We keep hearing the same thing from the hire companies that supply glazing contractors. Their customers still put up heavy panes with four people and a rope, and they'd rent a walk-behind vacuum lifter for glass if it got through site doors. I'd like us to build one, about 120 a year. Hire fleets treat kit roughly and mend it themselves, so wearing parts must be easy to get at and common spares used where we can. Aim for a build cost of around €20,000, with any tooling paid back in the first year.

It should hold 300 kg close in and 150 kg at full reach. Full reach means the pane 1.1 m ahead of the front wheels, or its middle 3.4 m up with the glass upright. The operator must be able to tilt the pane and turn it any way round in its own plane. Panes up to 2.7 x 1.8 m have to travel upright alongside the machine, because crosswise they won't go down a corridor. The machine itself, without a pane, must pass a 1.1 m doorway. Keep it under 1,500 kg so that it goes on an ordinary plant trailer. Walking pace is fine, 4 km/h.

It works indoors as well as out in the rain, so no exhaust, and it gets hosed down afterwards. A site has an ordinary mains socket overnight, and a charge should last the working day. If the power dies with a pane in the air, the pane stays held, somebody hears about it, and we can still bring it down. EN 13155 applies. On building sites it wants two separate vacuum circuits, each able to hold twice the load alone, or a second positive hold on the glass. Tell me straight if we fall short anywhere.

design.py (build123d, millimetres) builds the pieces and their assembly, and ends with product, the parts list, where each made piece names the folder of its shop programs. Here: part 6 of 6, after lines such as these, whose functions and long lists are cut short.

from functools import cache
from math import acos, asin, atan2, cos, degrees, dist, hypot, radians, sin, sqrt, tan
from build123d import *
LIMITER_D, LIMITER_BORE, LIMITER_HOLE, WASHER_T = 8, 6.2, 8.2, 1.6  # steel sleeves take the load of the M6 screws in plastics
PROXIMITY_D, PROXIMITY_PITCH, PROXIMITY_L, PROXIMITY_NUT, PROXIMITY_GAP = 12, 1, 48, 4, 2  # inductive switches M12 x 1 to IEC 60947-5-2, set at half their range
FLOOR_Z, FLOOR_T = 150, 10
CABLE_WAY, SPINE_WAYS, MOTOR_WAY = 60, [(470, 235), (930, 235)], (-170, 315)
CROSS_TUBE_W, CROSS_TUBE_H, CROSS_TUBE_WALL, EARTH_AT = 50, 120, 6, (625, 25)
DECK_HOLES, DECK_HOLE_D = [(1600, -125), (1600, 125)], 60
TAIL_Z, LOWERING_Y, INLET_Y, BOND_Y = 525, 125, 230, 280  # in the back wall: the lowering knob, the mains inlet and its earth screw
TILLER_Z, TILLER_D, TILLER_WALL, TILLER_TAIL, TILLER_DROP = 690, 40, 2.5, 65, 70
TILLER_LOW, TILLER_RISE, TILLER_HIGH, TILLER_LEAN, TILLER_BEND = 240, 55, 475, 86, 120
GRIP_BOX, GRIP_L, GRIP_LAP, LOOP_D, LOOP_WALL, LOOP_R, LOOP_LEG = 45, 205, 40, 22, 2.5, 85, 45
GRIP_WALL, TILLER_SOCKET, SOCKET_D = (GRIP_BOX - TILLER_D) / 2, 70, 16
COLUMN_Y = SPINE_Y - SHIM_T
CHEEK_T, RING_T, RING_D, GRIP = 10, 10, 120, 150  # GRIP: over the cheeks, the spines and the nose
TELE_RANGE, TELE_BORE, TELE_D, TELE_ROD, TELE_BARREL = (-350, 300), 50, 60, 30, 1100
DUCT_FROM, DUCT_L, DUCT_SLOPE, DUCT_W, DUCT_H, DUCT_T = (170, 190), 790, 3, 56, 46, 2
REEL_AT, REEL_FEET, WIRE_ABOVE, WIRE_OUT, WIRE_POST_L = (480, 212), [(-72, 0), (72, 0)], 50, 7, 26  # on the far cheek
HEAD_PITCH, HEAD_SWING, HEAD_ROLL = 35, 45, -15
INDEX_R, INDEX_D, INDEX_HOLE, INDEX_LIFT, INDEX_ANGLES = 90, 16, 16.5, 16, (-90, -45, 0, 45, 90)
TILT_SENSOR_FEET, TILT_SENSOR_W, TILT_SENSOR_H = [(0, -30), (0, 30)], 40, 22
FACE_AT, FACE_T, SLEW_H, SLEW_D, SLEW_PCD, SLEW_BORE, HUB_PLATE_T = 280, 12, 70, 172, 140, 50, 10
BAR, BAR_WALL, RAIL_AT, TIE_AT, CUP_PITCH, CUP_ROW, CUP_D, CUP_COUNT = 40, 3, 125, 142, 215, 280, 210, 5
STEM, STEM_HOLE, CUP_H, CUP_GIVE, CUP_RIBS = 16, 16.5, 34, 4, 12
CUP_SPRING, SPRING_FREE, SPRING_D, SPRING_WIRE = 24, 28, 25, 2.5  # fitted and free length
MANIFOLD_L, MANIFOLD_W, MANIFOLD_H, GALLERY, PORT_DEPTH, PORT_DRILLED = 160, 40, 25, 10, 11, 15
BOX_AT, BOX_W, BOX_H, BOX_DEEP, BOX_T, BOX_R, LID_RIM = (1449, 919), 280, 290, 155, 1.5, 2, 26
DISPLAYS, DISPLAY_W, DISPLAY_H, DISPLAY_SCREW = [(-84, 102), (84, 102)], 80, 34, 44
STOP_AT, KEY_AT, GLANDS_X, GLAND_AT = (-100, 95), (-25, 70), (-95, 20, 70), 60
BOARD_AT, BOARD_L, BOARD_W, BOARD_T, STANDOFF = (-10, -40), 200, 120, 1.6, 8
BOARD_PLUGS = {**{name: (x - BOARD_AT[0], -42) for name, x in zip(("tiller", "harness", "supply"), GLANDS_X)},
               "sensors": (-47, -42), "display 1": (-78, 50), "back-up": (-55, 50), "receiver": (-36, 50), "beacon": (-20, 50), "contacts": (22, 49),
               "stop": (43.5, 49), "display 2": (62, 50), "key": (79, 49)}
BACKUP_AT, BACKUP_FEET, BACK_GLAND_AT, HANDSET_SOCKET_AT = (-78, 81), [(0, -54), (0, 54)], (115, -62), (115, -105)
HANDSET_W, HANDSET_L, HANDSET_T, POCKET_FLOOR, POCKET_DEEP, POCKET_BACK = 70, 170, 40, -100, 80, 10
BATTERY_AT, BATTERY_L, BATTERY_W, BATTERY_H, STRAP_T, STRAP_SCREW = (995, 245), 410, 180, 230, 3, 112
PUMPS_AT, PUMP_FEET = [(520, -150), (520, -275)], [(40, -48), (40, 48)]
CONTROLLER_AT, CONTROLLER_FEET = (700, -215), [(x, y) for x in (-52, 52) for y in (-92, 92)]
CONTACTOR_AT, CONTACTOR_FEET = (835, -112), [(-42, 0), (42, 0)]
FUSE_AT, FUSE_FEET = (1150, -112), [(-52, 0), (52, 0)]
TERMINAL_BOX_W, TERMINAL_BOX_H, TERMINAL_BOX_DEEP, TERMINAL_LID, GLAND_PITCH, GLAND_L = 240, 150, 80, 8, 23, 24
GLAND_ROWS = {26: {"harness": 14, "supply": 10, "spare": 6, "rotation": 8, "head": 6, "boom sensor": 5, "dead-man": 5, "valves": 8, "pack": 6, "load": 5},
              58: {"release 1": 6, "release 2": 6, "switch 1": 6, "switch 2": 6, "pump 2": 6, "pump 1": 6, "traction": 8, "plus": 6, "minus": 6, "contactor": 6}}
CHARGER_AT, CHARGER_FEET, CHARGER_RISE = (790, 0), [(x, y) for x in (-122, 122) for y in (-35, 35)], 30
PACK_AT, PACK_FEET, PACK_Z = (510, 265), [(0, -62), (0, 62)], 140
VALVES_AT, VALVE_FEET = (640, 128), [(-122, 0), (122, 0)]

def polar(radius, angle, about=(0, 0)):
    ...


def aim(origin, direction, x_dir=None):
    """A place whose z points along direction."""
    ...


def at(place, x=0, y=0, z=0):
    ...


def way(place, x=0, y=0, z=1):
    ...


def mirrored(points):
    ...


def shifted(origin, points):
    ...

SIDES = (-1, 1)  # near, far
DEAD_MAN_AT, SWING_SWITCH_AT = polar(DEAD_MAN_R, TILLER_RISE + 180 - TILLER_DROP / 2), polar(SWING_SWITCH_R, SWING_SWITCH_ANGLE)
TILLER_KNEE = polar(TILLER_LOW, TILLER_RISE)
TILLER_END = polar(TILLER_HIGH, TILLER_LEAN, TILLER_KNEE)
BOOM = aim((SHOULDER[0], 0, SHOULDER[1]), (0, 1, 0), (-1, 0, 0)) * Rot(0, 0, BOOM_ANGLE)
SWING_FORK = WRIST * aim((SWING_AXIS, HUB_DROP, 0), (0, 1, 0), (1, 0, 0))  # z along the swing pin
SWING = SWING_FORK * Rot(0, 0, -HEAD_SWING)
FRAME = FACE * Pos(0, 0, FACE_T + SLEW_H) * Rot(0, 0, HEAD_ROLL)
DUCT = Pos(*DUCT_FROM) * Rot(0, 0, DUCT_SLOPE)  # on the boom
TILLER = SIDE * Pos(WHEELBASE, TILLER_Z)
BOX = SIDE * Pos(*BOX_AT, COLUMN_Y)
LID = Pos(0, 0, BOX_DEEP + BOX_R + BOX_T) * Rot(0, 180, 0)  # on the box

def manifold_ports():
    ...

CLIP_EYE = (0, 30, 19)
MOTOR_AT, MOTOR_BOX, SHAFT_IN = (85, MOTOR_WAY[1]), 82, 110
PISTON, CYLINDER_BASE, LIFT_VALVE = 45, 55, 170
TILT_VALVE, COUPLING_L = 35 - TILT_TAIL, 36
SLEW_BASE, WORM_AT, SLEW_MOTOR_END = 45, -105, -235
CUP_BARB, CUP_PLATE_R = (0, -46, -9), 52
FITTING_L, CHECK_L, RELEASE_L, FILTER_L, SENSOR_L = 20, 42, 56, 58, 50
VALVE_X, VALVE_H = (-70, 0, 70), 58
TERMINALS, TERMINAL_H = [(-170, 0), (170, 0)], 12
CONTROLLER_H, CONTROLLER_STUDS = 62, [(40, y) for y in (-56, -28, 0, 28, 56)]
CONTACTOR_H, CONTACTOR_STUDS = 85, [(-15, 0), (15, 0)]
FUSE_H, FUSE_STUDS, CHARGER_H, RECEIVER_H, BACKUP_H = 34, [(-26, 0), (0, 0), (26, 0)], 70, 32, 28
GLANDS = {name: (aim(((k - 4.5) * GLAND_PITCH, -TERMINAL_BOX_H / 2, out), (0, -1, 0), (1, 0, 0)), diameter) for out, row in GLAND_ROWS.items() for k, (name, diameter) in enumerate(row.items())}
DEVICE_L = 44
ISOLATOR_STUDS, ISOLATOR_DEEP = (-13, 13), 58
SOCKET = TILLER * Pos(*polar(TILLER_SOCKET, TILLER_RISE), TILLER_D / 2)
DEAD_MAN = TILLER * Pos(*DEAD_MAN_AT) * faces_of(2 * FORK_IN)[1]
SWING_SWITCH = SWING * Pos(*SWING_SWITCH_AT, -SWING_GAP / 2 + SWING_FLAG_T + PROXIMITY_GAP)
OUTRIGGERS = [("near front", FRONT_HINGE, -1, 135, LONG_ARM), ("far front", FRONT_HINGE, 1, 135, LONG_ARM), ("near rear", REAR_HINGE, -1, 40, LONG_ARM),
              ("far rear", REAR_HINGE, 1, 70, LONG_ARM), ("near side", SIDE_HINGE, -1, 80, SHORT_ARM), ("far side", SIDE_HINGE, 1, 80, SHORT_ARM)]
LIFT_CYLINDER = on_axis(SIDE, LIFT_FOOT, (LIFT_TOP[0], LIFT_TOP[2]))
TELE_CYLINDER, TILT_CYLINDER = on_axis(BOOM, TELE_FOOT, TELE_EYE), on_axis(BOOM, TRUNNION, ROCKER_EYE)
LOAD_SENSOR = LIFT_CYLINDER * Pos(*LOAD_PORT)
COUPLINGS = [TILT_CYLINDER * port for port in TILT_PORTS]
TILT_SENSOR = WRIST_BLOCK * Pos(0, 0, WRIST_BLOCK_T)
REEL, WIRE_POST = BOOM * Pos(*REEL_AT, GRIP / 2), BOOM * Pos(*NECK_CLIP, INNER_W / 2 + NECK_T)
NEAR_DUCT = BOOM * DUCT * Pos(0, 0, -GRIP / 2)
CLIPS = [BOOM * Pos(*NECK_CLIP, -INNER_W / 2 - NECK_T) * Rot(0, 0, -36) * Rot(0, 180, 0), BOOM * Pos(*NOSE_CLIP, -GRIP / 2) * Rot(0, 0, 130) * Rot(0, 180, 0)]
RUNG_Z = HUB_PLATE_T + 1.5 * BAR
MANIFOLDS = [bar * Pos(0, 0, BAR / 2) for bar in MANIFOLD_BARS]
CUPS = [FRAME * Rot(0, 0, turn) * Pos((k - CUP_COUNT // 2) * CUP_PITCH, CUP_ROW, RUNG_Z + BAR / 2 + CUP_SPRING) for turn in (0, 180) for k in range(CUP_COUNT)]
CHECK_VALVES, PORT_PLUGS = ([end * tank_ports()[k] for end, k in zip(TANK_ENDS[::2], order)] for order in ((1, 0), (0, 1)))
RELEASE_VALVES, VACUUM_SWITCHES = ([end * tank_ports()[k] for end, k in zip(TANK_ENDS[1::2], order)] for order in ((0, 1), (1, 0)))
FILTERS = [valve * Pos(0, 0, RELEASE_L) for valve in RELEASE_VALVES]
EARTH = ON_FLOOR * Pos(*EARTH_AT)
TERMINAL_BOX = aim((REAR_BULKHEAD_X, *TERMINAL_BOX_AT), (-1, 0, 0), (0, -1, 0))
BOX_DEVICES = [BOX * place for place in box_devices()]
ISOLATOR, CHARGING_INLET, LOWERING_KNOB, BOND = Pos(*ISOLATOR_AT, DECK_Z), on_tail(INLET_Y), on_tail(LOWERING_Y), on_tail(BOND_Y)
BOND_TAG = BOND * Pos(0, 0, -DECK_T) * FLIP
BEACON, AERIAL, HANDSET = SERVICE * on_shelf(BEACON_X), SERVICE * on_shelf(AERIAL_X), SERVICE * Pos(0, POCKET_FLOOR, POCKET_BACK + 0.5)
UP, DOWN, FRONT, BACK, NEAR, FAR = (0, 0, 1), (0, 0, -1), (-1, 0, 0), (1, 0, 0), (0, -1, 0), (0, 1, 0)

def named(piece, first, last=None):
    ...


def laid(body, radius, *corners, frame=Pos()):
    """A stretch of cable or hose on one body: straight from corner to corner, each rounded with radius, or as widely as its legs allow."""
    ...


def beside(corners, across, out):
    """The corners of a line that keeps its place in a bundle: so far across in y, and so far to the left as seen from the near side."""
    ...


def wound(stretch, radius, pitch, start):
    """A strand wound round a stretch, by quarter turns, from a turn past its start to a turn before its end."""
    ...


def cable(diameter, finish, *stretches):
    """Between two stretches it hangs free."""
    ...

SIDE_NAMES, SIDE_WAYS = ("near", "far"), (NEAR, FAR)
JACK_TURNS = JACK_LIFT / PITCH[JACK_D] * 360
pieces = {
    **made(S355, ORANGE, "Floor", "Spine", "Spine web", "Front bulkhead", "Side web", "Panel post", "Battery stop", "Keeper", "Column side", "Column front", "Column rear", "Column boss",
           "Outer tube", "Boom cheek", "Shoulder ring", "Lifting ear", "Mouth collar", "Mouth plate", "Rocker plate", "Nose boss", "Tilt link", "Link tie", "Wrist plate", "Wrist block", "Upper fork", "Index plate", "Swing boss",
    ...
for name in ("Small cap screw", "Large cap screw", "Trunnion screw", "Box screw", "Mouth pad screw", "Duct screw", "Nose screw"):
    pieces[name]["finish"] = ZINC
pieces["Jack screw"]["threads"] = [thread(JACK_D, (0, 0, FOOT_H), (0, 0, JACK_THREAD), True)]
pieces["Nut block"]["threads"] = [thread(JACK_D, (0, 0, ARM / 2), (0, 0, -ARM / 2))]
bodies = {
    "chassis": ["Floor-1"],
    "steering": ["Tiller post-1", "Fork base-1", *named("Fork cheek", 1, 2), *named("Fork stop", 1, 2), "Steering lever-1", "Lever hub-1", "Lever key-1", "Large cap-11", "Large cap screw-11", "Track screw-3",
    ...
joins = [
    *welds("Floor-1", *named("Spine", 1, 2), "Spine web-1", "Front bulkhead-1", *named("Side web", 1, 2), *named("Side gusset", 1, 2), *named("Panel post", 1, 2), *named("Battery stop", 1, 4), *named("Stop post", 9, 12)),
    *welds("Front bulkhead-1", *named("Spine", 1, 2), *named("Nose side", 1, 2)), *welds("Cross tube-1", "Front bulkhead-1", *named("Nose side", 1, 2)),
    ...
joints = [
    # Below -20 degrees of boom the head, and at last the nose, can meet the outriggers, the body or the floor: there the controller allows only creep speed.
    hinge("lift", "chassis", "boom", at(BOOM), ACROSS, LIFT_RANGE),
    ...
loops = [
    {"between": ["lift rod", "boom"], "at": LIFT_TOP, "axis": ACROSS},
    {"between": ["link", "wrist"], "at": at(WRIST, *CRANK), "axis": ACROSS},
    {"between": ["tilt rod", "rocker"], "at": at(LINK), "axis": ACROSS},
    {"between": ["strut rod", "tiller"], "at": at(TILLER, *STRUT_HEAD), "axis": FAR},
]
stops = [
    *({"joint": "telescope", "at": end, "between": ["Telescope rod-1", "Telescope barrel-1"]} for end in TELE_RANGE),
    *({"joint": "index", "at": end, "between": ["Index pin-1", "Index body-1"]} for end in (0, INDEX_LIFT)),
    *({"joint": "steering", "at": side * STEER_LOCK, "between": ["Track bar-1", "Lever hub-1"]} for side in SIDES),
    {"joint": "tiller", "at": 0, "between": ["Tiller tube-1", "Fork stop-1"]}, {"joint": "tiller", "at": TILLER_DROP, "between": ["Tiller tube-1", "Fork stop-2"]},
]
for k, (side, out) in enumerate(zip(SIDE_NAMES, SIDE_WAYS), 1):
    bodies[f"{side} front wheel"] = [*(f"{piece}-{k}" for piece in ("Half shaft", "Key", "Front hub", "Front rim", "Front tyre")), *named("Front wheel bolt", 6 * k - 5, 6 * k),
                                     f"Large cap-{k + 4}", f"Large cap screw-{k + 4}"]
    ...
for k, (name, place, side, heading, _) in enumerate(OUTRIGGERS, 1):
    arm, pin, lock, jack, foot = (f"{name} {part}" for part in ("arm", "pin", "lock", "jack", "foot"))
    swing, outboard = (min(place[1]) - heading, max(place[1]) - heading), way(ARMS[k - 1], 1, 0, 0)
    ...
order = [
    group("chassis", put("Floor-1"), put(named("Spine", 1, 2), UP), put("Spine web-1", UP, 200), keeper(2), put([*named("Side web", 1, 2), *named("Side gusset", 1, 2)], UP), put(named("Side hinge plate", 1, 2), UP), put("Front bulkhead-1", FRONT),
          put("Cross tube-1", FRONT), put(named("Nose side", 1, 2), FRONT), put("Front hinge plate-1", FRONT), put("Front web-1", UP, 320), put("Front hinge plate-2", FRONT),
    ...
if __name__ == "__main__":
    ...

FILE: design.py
    # Supply rails
    #   24 V power: two 12 V 120 Ah batteries in series, 200 A fuse, isolator, line contactor; 35 mm2 cable. It feeds the traction controller (150 A peak) and the power pack (110 A).
    #   24 V pumps: from behind the isolator, through a 5 A fuse each in the terminal box and the tank's own switch. Neither the key, the stop button nor the board can stop them.
    #   24 V control: from behind the isolator through a 25 A fuse in the terminal box to the control board; 4 mm2. There it splits into three rails with a fuse each:
    #     rotation, 15 A, which the board limits to 10; key, 10 A, for the grip coils and the receiver, and on through the stop chain as the rail of the drives; watch, 3 A, not behind the key.
    #   24 V drives, 6 A: the contactor's coil, the pack's start relay, the oil valves and the rotation's relays. Three contacts in series feed it, and each cuts them all without the microcontroller:
    #     the stop button on the box; the receiver's stop relays, which open with the handset's stop or a lost link; and the watchdog's relay, which drops 0.1 s after the program's last pulse.
    #   24 V release, 0.5 A: from the rail of the drives through the receiver's two release relays in series. A pane is let go only with both buttons held, no stop pressed, and the board's consent.
    #   Watch rail: the 5 V logic, the sensors, the displays and the beacon, 0.4 A. While a pane is held the 12 V back-up battery stands behind it, for an hour's alarm.
    #   Mains 230 V 3 A: from the inlet to the charger, with earth, which goes to a stud in the deck and to a screw in the floor.
    #   The charger gives 24 V 18 A to the batteries through a 25 A fuse. Air comes in under the rear housing and takes heat and battery gas out by the hood's slot.
    # Loads and inputs
    #   traction motor, 50 A rated: the traction controller, three 16 mm2 leads; its brake and Hall sensors: the same controller, one 8-core lead
    #   pack motor: its start relay, switched by the board; six proportional coils, 0.75 A each: the board's PWM outputs, through the main harness and the valve bank's lead
    #   two vacuum pumps, 2 A each: their tanks' switches, a lead each to the terminal box; two release valves, 0.25 A a coil: the board, through the main harness and a lead each
    #   rotation motor, 5 A, 10 A peak: two reversing relays, a PWM switch and a shunt on the board, through the supply cable and the boom lead
    #   two vacuum sensors on the manifolds, the tilt sensor and the swing switch: inputs of the board, through a lead each, the head's lead along the boom and the main harness
    #   the load sensor on the lift cylinder and the boom sensor: analogue inputs of the board, through a lead each and the main harness
    #   throttle, direction, horn and belly button: the tiller cable to the board, and on to the traction controller; dead-man switch: its own lead to that controller's interlock, which brakes without it
    #   stop button, key switch, receiver, receiver's relays, displays, back-up battery and beacon: a lead each to the board; aerial and handset socket: a lead each to the receiver
    # The beacon sounds unless the program keeps pulsing it off: so under -70 kPa at either manifold, over the load chart, and when the supply fails or the program hangs.
    # The limiter works the load out from the lift's pressure and the pane's lever: boom angle, length, head tilt, and head straight or not. Swung or in doubt it takes the shortest lever, so the greatest load.
    # After a trip it allows only moves that shorten the lever: telescope in, and the boom away from level. A raised boom is not lowered until it is drawn in and the load is inside the chart there.
    # The draw-wire is 710 to 1,360 out over the telescope's stroke; a reading outside that, as of a broken wire, is a trip.
    # With no power at all, the knob in the back wall opens the valve on the lift cylinder and lets the boom down slowly.
    RED, EARTH_GREEN, JACKET, AIR, WRAP = "#b02820 rubber", "#7fa828 rubber", "black rubber", "#d8d8d0 plastic", "#b8b8b0 plastic"
    POWER_D, PHASE_D, HOSE_D, HARNESS_D, LEAD_D, SLEEVE_D, WRAP_T, WRAP_PITCH = 11, 9, 10, 14, 6, 30, 5, 25
    BANDS, BAND_TOP, BAND_PITCH, CROSSING_X = [(-130, 1246), (-144, 1230)], 463, 7.2, 1155  # of each row of glands: the y of its lane and the x at which it turns into it

    def floor_run(diameter, finish, *corners):
        return cable(diameter, finish, laid("chassis", 3.6 * diameter, *corners))

    def studs(place, points, height):
        return [(*p, FLOOR_Z + height + TERMINAL_H) for p in shifted(place, points)]

    def over(point, z):
        return (*point[:2], z)

    def gland(name):
        return at(TERMINAL_BOX * GLANDS[name][0], z=GLAND_L)

    def from_gland(name, to_x):
        """Down from a gland of the terminal box, in toward the spine behind the battery, and forward beside it to to_x. Each row makes an upright band, the outermost cable lowest."""
        (x, y, z), (lane, turn) = gland(name), next(band for band, row in zip(BANDS, GLAND_ROWS.values()) if name in row)
        level = BAND_TOP - BAND_PITCH * (GLANDS[name][0].position.X / GLAND_PITCH + 4.5)
        return [(x, y, z), (x, y, level), (turn if y < lane - 30 else x - 50, lane, level), (to_x, lane, level)]

    def terminal_run(name, finish, to_x, *corners):
        return floor_run(GLANDS[name][1], finish, *from_gland(name, to_x), *corners)

    def crossing(name, to_y):
        """From the terminal box over both spines, behind the lift cylinder."""
        *run, (x, y, z) = from_gland(name, CROSSING_X)
        return [*run, (x, y, z), (x, to_y, z)]

    def board_pad(name, height=BOARD_T):
        return (*shifted(BOARD_AT, [BOARD_PLUGS[name]])[0], STANDOFF + height)

    def from_board(name):
        """From a plug on the board to the line of the gland below it."""
        return [at(BOX, *p) for p in (board_pad(name), board_pad(name, GLAND_AT - STANDOFF))]

    (NEAR_LINK, PLUS), (FAR_LINK, MINUS) = (studs(place, TERMINALS, BATTERY_H) for place in mirrored([BATTERY_AT]))
    FUSE_OUT, CHARGE_IN, FUSE_IN = studs(FUSE_AT, FUSE_STUDS, FUSE_H)
    SWITCHED, UNSWITCHED = studs(CONTACTOR_AT, CONTACTOR_STUDS, CONTACTOR_H)
    *PHASES, CONTROLLER_MINUS, CONTROLLER_PLUS = studs(CONTROLLER_AT, CONTROLLER_STUDS, CONTROLLER_H)
    RELAY, PACK_MOTOR = (PACK_AT[0] - 115, PACK_AT[1], FLOOR_Z + PACK_Z + 96), (PACK_AT[0] - 55, PACK_AT[1], FLOOR_Z + PACK_Z + 57)
    CHARGER_TOP, MOTOR_TERMINALS = FLOOR_Z + CHARGER_RISE + CHARGER_H, MOTOR_AT[0] + MOTOR_BOX
    GLAND_Y, GLAND_X = -COLUMN_Y - GLAND_AT, [BOX_AT[0] + x for x in GLANDS_X]
    (WAY_X, WAY_Y), (ISOLATOR_IN, ISOLATOR_OUT) = DECK_HOLES[1], (at(ISOLATOR, 0, y, 8 - ISOLATOR_DEEP) for y in ISOLATOR_STUDS)

    cables = [
        floor_run(POWER_D, JACKET, NEAR_LINK, over(NEAR_LINK, 490), over(FAR_LINK, 490), FAR_LINK),
        floor_run(POWER_D, RED, PLUS, over(PLUS, 485), over(FUSE_IN, 485), FUSE_IN),
        floor_run(POWER_D, RED, FUSE_OUT, over(FUSE_OUT, 520), (1200, -86, 525), (1310, -86, 530), (1420, -160, 532), (1660, -160, 532), (1730, *ISOLATOR_IN[1:]), ISOLATOR_IN),
        floor_run(POWER_D, RED, ISOLATOR_OUT, (1740, *ISOLATOR_OUT[1:]), (1700, -125, 546), (1640, -160, 546), (1420, -160, 546), (1310, -86, 546), (1200, -86, 546), (850, -135, 535), (880, -128, 330), UNSWITCHED),
        floor_run(POWER_D, RED, SWITCHED, over(SWITCHED, 310), over(CONTROLLER_PLUS, 310), CONTROLLER_PLUS),
        floor_run(POWER_D, RED, SWITCHED, (812, -145, 360), (790, -145, 520), (700, 265, 520), over(RELAY, 480), RELAY),
        floor_run(POWER_D, JACKET, MINUS, over(MINUS, 570), (900, 150, 570), over(CONTROLLER_MINUS, 550), CONTROLLER_MINUS),
        floor_run(POWER_D, JACKET, MINUS, (1130, 270, 460), (900, 300, 460), over(PACK_MOTOR, 440), PACK_MOTOR),
        *(floor_run(PHASE_D, JACKET, stud, over(stud, 305), (400, MOTOR_WAY[0] + 13 * (k - 1), 305), (MOTOR_TERMINALS, MOTOR_WAY[0] + 13 * (k - 1), 305)) for k, stud in enumerate(PHASES)),
        floor_run(LEAD_D, JACKET, (660, MOTOR_WAY[0], FLOOR_Z + CONTROLLER_H), (660, MOTOR_WAY[0], 325), (MOTOR_TERMINALS, MOTOR_WAY[0], 325)),
        floor_run(4, EARTH_GREEN, at(CHARGING_INLET, 0, -6, -DEVICE_L), at(CHARGING_INLET, 0, -6, -DEVICE_L - 25), at(BOND_TAG, 15, 0, DEVICE_L + 25), at(BOND_TAG, 15, 0, WASHER_T)),
        floor_run(8, JACKET, at(CHARGING_INLET, z=-DEVICE_L), at(CHARGING_INLET, z=-DEVICE_L - 30), (1690, 160, 535), (1250, 160, 535), (905, 120, 500), (905, 20, 420), (885, 20, 320), (885, 20, CHARGER_TOP)),
        floor_run(LEAD_D, RED, (860, -30, CHARGER_TOP), (860, -30, 345), (CHARGE_IN[0], -92, 345), CHARGE_IN),
        floor_run(4, EARTH_GREEN, (700, EARTH_AT[1], CHARGER_TOP), (700, EARTH_AT[1], CHARGER_TOP + 30), over(at(EARTH, 15), CHARGER_TOP + 30), at(EARTH, 15, 0, WASHER_T)),
        floor_run(LEAD_D, JACKET, (860, 0, CHARGER_TOP), (860, 0, 470), (1165, 200, 470), MINUS),
        terminal_run("plus", RED, 1055, (985, -120, 300), (880, -112, 290), UNSWITCHED),
        terminal_run("minus", JACKET, 1070, (1000, -146, 235), (880, -146, 235), (765, -150, 265), CONTROLLER_MINUS),
        terminal_run("traction", JACKET, 1040, (970, -145, 275), (720, -145, 275), (720, -145, FLOOR_Z + CONTROLLER_H)),
        terminal_run("contactor", JACKET, 1085, (1010, -120, 215), (CONTACTOR_AT[0] + 30, -120, 215)),
        *(terminal_run(f"pump {k + 1}", JACKET, 1025 - 15 * k, (955 - 15 * k, -142, 284 + 7 * k), (x + 100, -142, 284 + 7 * k), (x - 60, y + 15, 284 + 7 * k), (x - 60, y + 15, FLOOR_Z + 74)) for k, (x, y) in enumerate(PUMPS_AT)),
        *(terminal_run(f"release {k + 1}", JACKET, 1020 - 25 * k, (950 - 25 * k, -135, 510 - 12 * k), over(at(valve, 58, 0, 32), 510 - 12 * k), at(valve, 58, 0, 32)) for k, valve in enumerate(RELEASE_VALVES)),
        *(terminal_run(f"switch {k + 1}", JACKET, 900 + 15 * k, at(switch, 14, 0, 125 + 15 * k), at(switch, 14, 0, 72)) for k, switch in enumerate(VACUUM_SWITCHES)),
        floor_run(GLANDS["valves"][1], JACKET, *crossing("valves", 147), (1020, 147, 222), (VALVES_AT[0] + 160, 140, 190), (VALVES_AT[0] + 106, 140, 190)),
        terminal_run("pack", JACKET, 1030, (970, -110, 500), (420, 240, 500), (RELAY[0] + 20, *RELAY[1:])),
        floor_run(HARNESS_D, JACKET, *from_board("harness"), (GLAND_X[1], GLAND_Y, 675), (WAY_X - 12, -WAY_Y + 10, 645), (WAY_X - 12, -WAY_Y + 10, 400), over(gland("harness"), 400), gland("harness")),
        floor_run(HOSE_D, JACKET, *from_board("supply"), (GLAND_X[2], GLAND_Y, 700), (WAY_X + 12, -WAY_Y - 8, 660), (WAY_X + 12, -WAY_Y - 8, 383), over(gland("supply"), 383), gland("supply")),
        cable(HARNESS_D, JACKET, laid("chassis", 110, *from_board("tiller"), (GLAND_X[0], GLAND_Y, 700), (1450, -165, 598), (1640, -165, 598)), laid("tiller", 50, (0, 0, 70), (0, 0, 16), frame=SOCKET)),
        cable(4, JACKET, laid("tiller", TILLER_BEND, (*polar(TILLER_SOCKET, TILLER_RISE), TILLER_D / 2 - 8), (*polar(TILLER_SOCKET + 40, TILLER_RISE), 0), (*TILLER_KNEE, 0),
                              (*polar(GRIP_L - GRIP_LAP - 28, TILLER_LEAN, TILLER_END), 0), frame=TILLER)),
        *(cable(5, JACKET, laid("chassis", 18, *corners, frame=BOX)) for corners in (
            ((STOP_AT[0], BOX_H / 2 - DEVICE_L, STOP_AT[1]), (STOP_AT[0], 55, STOP_AT[1]), board_pad("stop", 60), board_pad("stop")),
            ((BOX_W / 2 - DEVICE_L, *KEY_AT), (board_pad("key")[0], *KEY_AT), board_pad("key", 40), board_pad("key")),
            ((-5, 60, STANDOFF + RECEIVER_H), (-5, 60, 70), board_pad("receiver", 62), board_pad("receiver")),
            ((12, 60, STANDOFF + RECEIVER_H), (12, 60, 70), board_pad("contacts", 62), board_pad("contacts")),
            ((*BACKUP_AT, STANDOFF + BACKUP_H), (*BACKUP_AT, 70), board_pad("back-up", 62), board_pad("back-up")),
            (board_pad("sensors"), board_pad("sensors", GLAND_AT - STANDOFF), *((GLANDS_X[1], rise - BOX_H / 2, GLAND_AT) for rise in (45, 0))),
            ((*HANDSET_SOCKET_AT, DEVICE_L), (*HANDSET_SOCKET_AT, 110), (60, 60, 110), (60, 60, STANDOFF + RECEIVER_H)),
            *((at(LID, *p, 24), at(LID, *p, 60), board_pad(f"display {k}", 70), board_pad(f"display {k}")) for k, p in enumerate(reversed(DISPLAYS), 1)))),
        *(floor_run(5, JACKET, at(BOX, *start), at(BOX, *start[:2], 96 + 3 * side), at(BOX_DEVICES[5], 0, 3 * side, -96 - 3 * side), at(BOX_DEVICES[5], 0, 3 * side, 130),
                    (1535 + 3 * side, 106, 900), (1535 + 3 * side, 106, 1040), at(device, z=-DEVICE_L - 45), at(device, z=-DEVICE_L))
          for side, start, device in ((-1, board_pad("beacon"), BEACON), (1, (80, 60, STANDOFF + RECEIVER_H), AERIAL))),
        floor_run(LEAD_D, JACKET, at(HANDSET, -18, HANDSET_L + 12, HANDSET_T / 2), at(HANDSET, -18, HANDSET_L + 70, HANDSET_T / 2), (1515, 135, 1050), (1515, 135, 790),
                  at(BOX_DEVICES[6], z=150), at(BOX_DEVICES[6], z=10)),
        cable(5, JACKET, laid("chassis", 20, *from_gland("load", 1075), (1045, -100, 520), (1025, -50, 560)),
              laid("lift barrel", 20, (0, 0, SENSOR_L + 30), (0, 0, SENSOR_L), frame=LOAD_SENSOR)),
        cable(5, JACKET, laid("chassis", 60, at(LOWERING_KNOB, z=-DEVICE_L), (1700, LOWERING_Y, TAIL_Z), (1660, 158, 518), (1250, 160, 520), (1080, 110, 490)),
              laid("lift barrel", 40, (-60, 60, LIFT_VALVE), (-60, 24, LIFT_VALVE), frame=LIFT_CYLINDER)),
    ]

    # Oil: the pack feeds the valve bank; its sections, from the rear, work the lift, the telescope and the tilt.
    OIL_PORTS = [(VALVES_AT[0] + x + side * 17, VALVES_AT[1] - 20, FLOOR_Z + VALVE_H + 14) for x in reversed(VALVE_X) for side in reversed(SIDES)]
    OIL_RUNS = [[port, over(port, 259 + 10 * k), (800, port[1], 259 + 10 * k)] for k, port in enumerate(OIL_PORTS)]
    cables += [floor_run(HOSE_D + 2, JACKET, (PACK_AT[0] - 12 * side, PACK_AT[1] - 48, FLOOR_Z + PACK_Z + 25 * side), (PACK_AT[0] - 30 - 12 * side, VALVES_AT[1] + 15 * side, FLOOR_Z + PACK_Z + 25 * side),
                         (PACK_AT[0] - 30 - 12 * side, VALVES_AT[1] + 15 * side, 180), (VALVES_AT[0] - 106, VALVES_AT[1] + 15 * side, 180)) for side in SIDES]
    cables += [cable(HOSE_D, JACKET, laid("chassis", 36, *OIL_RUNS[k], (930 + 12 * k, 108, 238 + 11 * k), (930 + 12 * k, 12 - 24 * k, 238 + 11 * k), (950, 12 - 24 * k, 300)),
                     laid("lift barrel", 36, (-62, 12 - 24 * k, 125), (-62, 12 - 24 * k, 145), frame=LIFT_CYLINDER)) for k in (0, 1)]

    # Up to the boom: nine lines rise through the far hole of the deck. The telescope's two follow the column, the boom sensor's goes to the far cheek, and six pass round the heel into the duct.
    # Above the deck, and from the junction on, they stand in free loops that roll as the boom moves; the loops' first bends are listed on the link they start from
    RISER = [(1230, WAY_Y, 400), (WAY_X, WAY_Y, 400), (WAY_X, WAY_Y, 760)]
    cables += [cable(HOSE_D, JACKET, laid("chassis", 60, *OIL_RUNS[2 + k], (1090 - 10 * k, 108, 279 + 10 * k), *beside([*RISER, (1570, 20, 880), (1590, 0, 1220), (1780, 0, 1490)], 11 * k - 5, -17)),
                     laid("boom", 40, (-40, 5 - 11 * k, -40), (-40, 5 - 11 * k, 27), frame=TELE_CYLINDER)) for k in (0, 1)]
    FEEDS = [(HOSE_D, [*OIL_RUNS[4], (1060, 108, 299)], (-5, -6)), (HOSE_D, [*OIL_RUNS[5], (1050, 108, 309)], (6, -6)),
             (HOSE_D, [at(FILTERS[0], z=FILTER_L), at(FILTERS[0], z=FILTER_L + 50), (930, 110, 370), (1100, 110, 400)], (-5, 5)),
             (HOSE_D, [at(FILTERS[1], z=FILTER_L), at(FILTERS[1], z=FILTER_L + 50), (1000, 132, 400)], (6, 5)),
             *((GLANDS[name][1], crossing(name, WAY_Y + slot[0]), slot) for name, slot in (("rotation", (0, 15)), ("head", (8, 15))))]
    HEEL = [at(NEAR_DUCT, *p) for p in ((-410, -40, -23), (-300, 55, -23), (-110, 8, -23), (DUCT_L, 8, -23))]
    cables += [cable(diameter, JACKET, laid("chassis", 90, *start, *beside([*RISER, (WAY_X - 20, 60, 1075), (1745, -30, 1260)], *slot)), laid("boom", 250, *beside(HEEL, *slot))) for diameter, start, slot in FEEDS]
    DEAD_MAN_BIGHT = [(1615, 215, 650), (1682, 215, 670), (1682, 180, 673)]  # over the deck: the steering draws it out at full lock
    cables += [
        cable(5, JACKET, laid("chassis", 40, *crossing("boom sensor", 104), *beside([*RISER, (WAY_X + 10, 110, 1100), (1690, 110, 1380)], -15, -10)),
              laid("boom", 150, (-130, 90, 94), (120, 170, 94), (REEL_AT[0] - 130, REEL_AT[1] + 20, 91), (REEL_AT[0] - 66, REEL_AT[1] + 20, 91), frame=BOOM)),
        cable(5, JACKET, laid("chassis", 24, *crossing("dead-man", 141), *beside([*RISER[:2], (WAY_X, WAY_Y, 610)], 16, -10), *DEAD_MAN_BIGHT),
              laid("steering", 20, (0, 0, PROXIMITY_L + 20), (0, 0, PROXIMITY_L), frame=DEAD_MAN)),
        cable(1, "stainless steel", laid("boom", 0, (60, WIRE_ABOVE, WIRE_OUT), (80, WIRE_ABOVE, WIRE_OUT), frame=REEL),
              laid("inner boom", 0, (-26, 0, WIRE_POST_L - 4), (-6.5, 0, WIRE_POST_L - 4), frame=WIRE_POST)),
    ]

    # Along the telescope: the tilt hoses loop up to their cylinder; a ribbed sleeve, then a spiral wrap, take the vacuum hoses and the leads of motor and sensors to the nose.
    NECK_EYE, NOSE_EYE = (clip * Pos(*CLIP_EYE) for clip in CLIPS)
    LOOP_Z = -GRIP / 2 - DUCT_H / 2
    cables += [cable(HOSE_D, JACKET, laid("boom", 90, (*at(DUCT, DUCT_L, 70)[:2], LOOP_Z + 6 * side), (712, 298, LOOP_Z + 6 * side), (712, 462, LOOP_Z + 30 + 6 * side), (915, 435, LOOP_Z + 80 + 6 * side), frame=BOOM),
                     laid("tilt barrel", 40, (0, 0, COUPLING_L + 15), (0, 0, COUPLING_L), frame=coupling)) for side, coupling in zip(SIDES, COUPLINGS)]
    BUNDLE = laid("inner boom", 500, *(at(BOOM.inverse() * NECK_EYE, x) for x in (0, -70)), (1800, 125, -98), (2050, 60, -106), *(at(BOOM.inverse() * NOSE_EYE, *p) for p in ((-90, 0, 8), (0, 0, 0))), frame=BOOM)
    SLEEVE = laid("boom", 110, (*at(DUCT, DUCT_L, 47)[:2], LOOP_Z), (680, 268, LOOP_Z), (680, 510, LOOP_Z), (1000, 490, LOOP_Z), frame=BOOM)

    cables += [
        cable(SLEEVE_D, "#303234 plastic", SLEEVE, laid("inner boom", 200, (110, 0, 0), (0, 0, 0), frame=NECK_EYE)),
        cable(WRAP_T, "#686a6c plastic", wound(SLEEVE, (SLEEVE_D - 2) / 2, WRAP_PITCH, 0)),
        cable(SLEEVE_D - WRAP_T, JACKET, BUNDLE),
        *(cable(WRAP_T, WRAP, wound(BUNDLE, SLEEVE_D / 2, WRAP_PITCH, k * 360 * WRAP_T / WRAP_PITCH)) for k in range(3)),  # the wrap's band, as three strands side by side
    ]

    # On the head: two vacuum circuits, each from a pump through a check valve, a tank, a release valve and a filter to a manifold with its gauge and sensor, and five cups.
    # A circuit's cups lie zigzag over the whole frame, so that either one alone holds the pane within 56 mm of its middle.
    PORT_Z, BARB_Y = RUNG_Z + BAR / 2 + MANIFOLD_H / 2, CUP_ROW + CUP_BARB[1]
    BARB_Z = RUNG_Z + BAR / 2 + CUP_SPRING + CUP_BARB[2]
    INLET, _, _, *OUTLETS = (at(Pos(CUP_PITCH, 0, RUNG_Z + BAR / 2) * port, z=FITTING_L) for port in manifold_ports())
    UPPER_Z = PORT_Z + 16
    CUP_RUNS = [[(2 * CUP_PITCH, 50, PORT_Z), (2 * CUP_PITCH, BARB_Y, BARB_Z)],
                [(CUP_PITCH, 140, PORT_Z), (100, 140, UPPER_Z), (-2 * CUP_PITCH, 140, UPPER_Z), (-2 * CUP_PITCH, BARB_Y, BARB_Z)],
                [(CUP_PITCH, -BARB_Y, BARB_Z)], [(0, 50, PORT_Z), (0, BARB_Y, BARB_Z)],
                [(95, -50, PORT_Z), (95, -175, PORT_Z), (20, -175, UPPER_Z), (-CUP_PITCH, -175, UPPER_Z), (-CUP_PITCH, -BARB_Y, BARB_Z)]]
    # From the nose to the swing arm the lines hang in a bight 480 long, which tilt and swing together draw out to 360.
    BIGHT = SWING_FORK * aim((35, 260, 150), (-0.6, 0.25, -1), (1, 0, -0.6))

    def bight(x, y):
        return [["wrist", at(BIGHT, x, y), way(BIGHT)]]

    for k, side in enumerate(SIDES):
        (x, y), check, half = PUMPS_AT[k], at(CHECK_VALVES[k], z=CHECK_L), FRAME * Rot(0, 0, 180 * k)
        cables += [floor_run(HOSE_D, AIR, (x - 10, y, FLOOR_Z + 99), (340 - 50 * k, y, FLOOR_Z + 99), *[(290, y, check[2])] * k, (340 - 50 * k, *check[1:]), check),
                   cable(HOSE_D, JACKET, laid("inner boom", 70, (0, 6 * side, -4), (60, 6 * side, -4), (120, 6 * side, 75), frame=NOSE_EYE), bight(0, 6 * side),
                         laid("swing arm", 40, (56, 80, -8 * side), (56, 0, -8 * side), (FACE_AT + 20, 0, -8 * side), frame=SWING),
                         laid("cup frame", 34, (8, 0, -6), (8, 0, 32), (80, 0, 36), (100, 0, PORT_Z), INLET, frame=half)),
                   cable(4, JACKET, laid("inner boom", 70, (0, 11 * side, 5), (57, 11 * side, 5), (116, 11 * side, 80), frame=NOSE_EYE), bight(9, 12 * side),
                         laid("swing arm", 24, (68, 80, 17 * side), (68, 10, 17 * side), (FACE_AT + 20, 10, 17 * side), frame=SWING),
                         laid("cup frame", 16, (0, 16, -6), (0, 16, 30), (100, 16, 34), (110, 16, PORT_Z + 24), (CUP_PITCH + 110, 16, PORT_Z + 36), (CUP_PITCH + 110, 0, PORT_Z),
                              (CUP_PITCH + MANIFOLD_W / 2 + SENSOR_L, 0, PORT_Z), frame=half)),
                   *(cable(HOSE_D, AIR, laid("cup frame", 36, outlet, *run, frame=half)) for outlet, run in zip(OUTLETS, CUP_RUNS))]
    cables.append(cable(8, JACKET, laid("inner boom", 70, (0, 0, 7), (54, 0, 7), (112, 0, 83), frame=NOSE_EYE), bight(-11, -8),
                        laid("swing arm", 30, (42, 110, 24), (42, -62, 24), (FACE_AT - 70, -62, 24), (FACE_AT - 20, -170, 10), (FACE_AT + FACE_T + 31, -180, 0),
                             (FACE_AT + FACE_T + 31, -180, WORM_AT + 30), frame=SWING)))
    cables += [cable(4, JACKET, laid("inner boom", 70, (0, -6, 11), (52, -6, 11), (110, -6, 88), frame=NOSE_EYE), bight(16, -14),
                     laid("swing arm", 14, (80, 80, 28), (*SWING_SWITCH_AT, 28), at(SWING.inverse() * SWING_SWITCH, z=PROXIMITY_L), frame=SWING)),
               cable(4, JACKET, laid("inner boom", 30, (0, 6, 11), (30, 6, 11), (60, 6, 35), frame=NOSE_EYE),
                     laid("wrist", 14, (75, 0, TILT_SENSOR_H + 22), (0, 0, TILT_SENSOR_H + 22), (0, 0, TILT_SENSOR_H), frame=TILT_SENSOR))]

    def jacks(turn):
        return {f"{name} jack": turn for name, *_ in OUTRIGGERS}

    product = {
        "name": "Mobile vacuum glass lifter, 300 kg",
        "yearly": 120,
        "pieces": pieces, "bodies": bodies, "joins": joins, "joints": joints, "loops": loops, "stops": stops, "cables": cables, "order": order,
        "rolls": {"along": FRONT, "wheels": [[f"{side} {axle} wheel", f"{axle.capitalize()} tyre-{k}"] for axle in ("front", "rear") for k, side in enumerate(SIDE_NAMES, 1)]},
        # The cylinders at 150 bar and 6 L/min: lift 46.8 kN, telescope 29.5 kN out and 18.8 kN in, tilt 47 kN in. Their holding valves are the brakes.
        # The proportional valves ramp each move from a creep of 4 mm/s at the pane; the controller caps their flow, by the boom's angle, to the speeds below.
        # The tilt's lever is 0.14 m as drawn, where it gives its peak, and nowhere under 0.06 m, where it still gives its rating; an upright pane asks 1.6 kN m, and none more than 1.8.
        "drives": [
            *({"joint": f"{side} front wheel", "by": ["Transaxle-1", f"Half shaft-{k}"], "rated": 95, "peak": 280, "speed": 320, "brake": True} for k, side in enumerate(SIDE_NAMES, 1)),
            {"joint": "lift", "by": ["Lift barrel-1", "Lift rod-1"], "rated": 13000, "peak": 14500, "speed": 5, "brake": True},
            {"joint": "telescope", "by": ["Telescope barrel-1", "Telescope rod-1"], "rated": 15000, "peak": 18800, "speed": 50, "brake": True},
            {"joint": "tilt", "by": ["Tilt barrel-1", "Tilt rod-1"], "rated": 2800, "peak": 6400, "speed": 10, "brake": True},
            {"joint": "rotation", "by": ["Slew housing-1", "Slew ring-1"], "rated": 300, "peak": 600, "speed": 9, "brake": True},
        ],
        # At the alarm's -70 kPa and a friction of 0.5 a cup, sealed at 194 across, holds 1,035 N upright: all ten hold 3.5 times the load. With one circuit lost the worst cup bears 661 N, a margin of 1.55.
        # On building sites EN 13155 asks twice the load of each circuit alone, or a second, positive hold: there a pane over 230 kg is also slung to the frame's rails.
        "tools": [{"on": "Cup pad-3", "at": at(FRAME, 0, 0, RUNG_Z + BAR / 2 + CUP_SPRING + CUP_H), "payload_kg": 300}],
        "carries": [{"on": named("Cup plate", 1, len(CUPS)), "newtons": 2950}],
        "show": [
            {"move": {"lift": -HEAD_PITCH, "rotation": -HEAD_ROLL, "telescope": TELE_RANGE[0], **jacks(JACK_TURNS / 4)}, "seconds": 1.2},
            {"move": {"index": INDEX_LIFT}, "seconds": 0.2},  # the head is swung only with its pin upright, where no weight lies on the index
            {"move": {"swing": HEAD_SWING}, "seconds": 0.6},
            {"move": {"index": 0}, "seconds": 0.2},
            {"move": {"lift": -55, "tilt": 20, "tiller": TILLER_DROP / 2}, "seconds": 0.7},
            {"move": {"roll": 500}, "seconds": 0.9},
            {"move": {"telescope": 0, "tiller": 0, **jacks(0)}, "seconds": 0.7},
            {"move": {"lift": 10, "tilt": -45, "rotation": 90 - HEAD_ROLL}, "seconds": 1.7},
            {"move": {"telescope": TELE_RANGE[1]}, "seconds": 0.6},
        ],
        "spec": {"grams": 1280000, "volts": 24, "watts": 2000,
                 "flows": [{"of": "air", "bar": -0.75, "in": at(manifold * manifold_ports()[0], z=10), "out": at(manifold * manifold_ports()[3], z=10), "bore": 5} for manifold in MANIFOLDS]},
    }
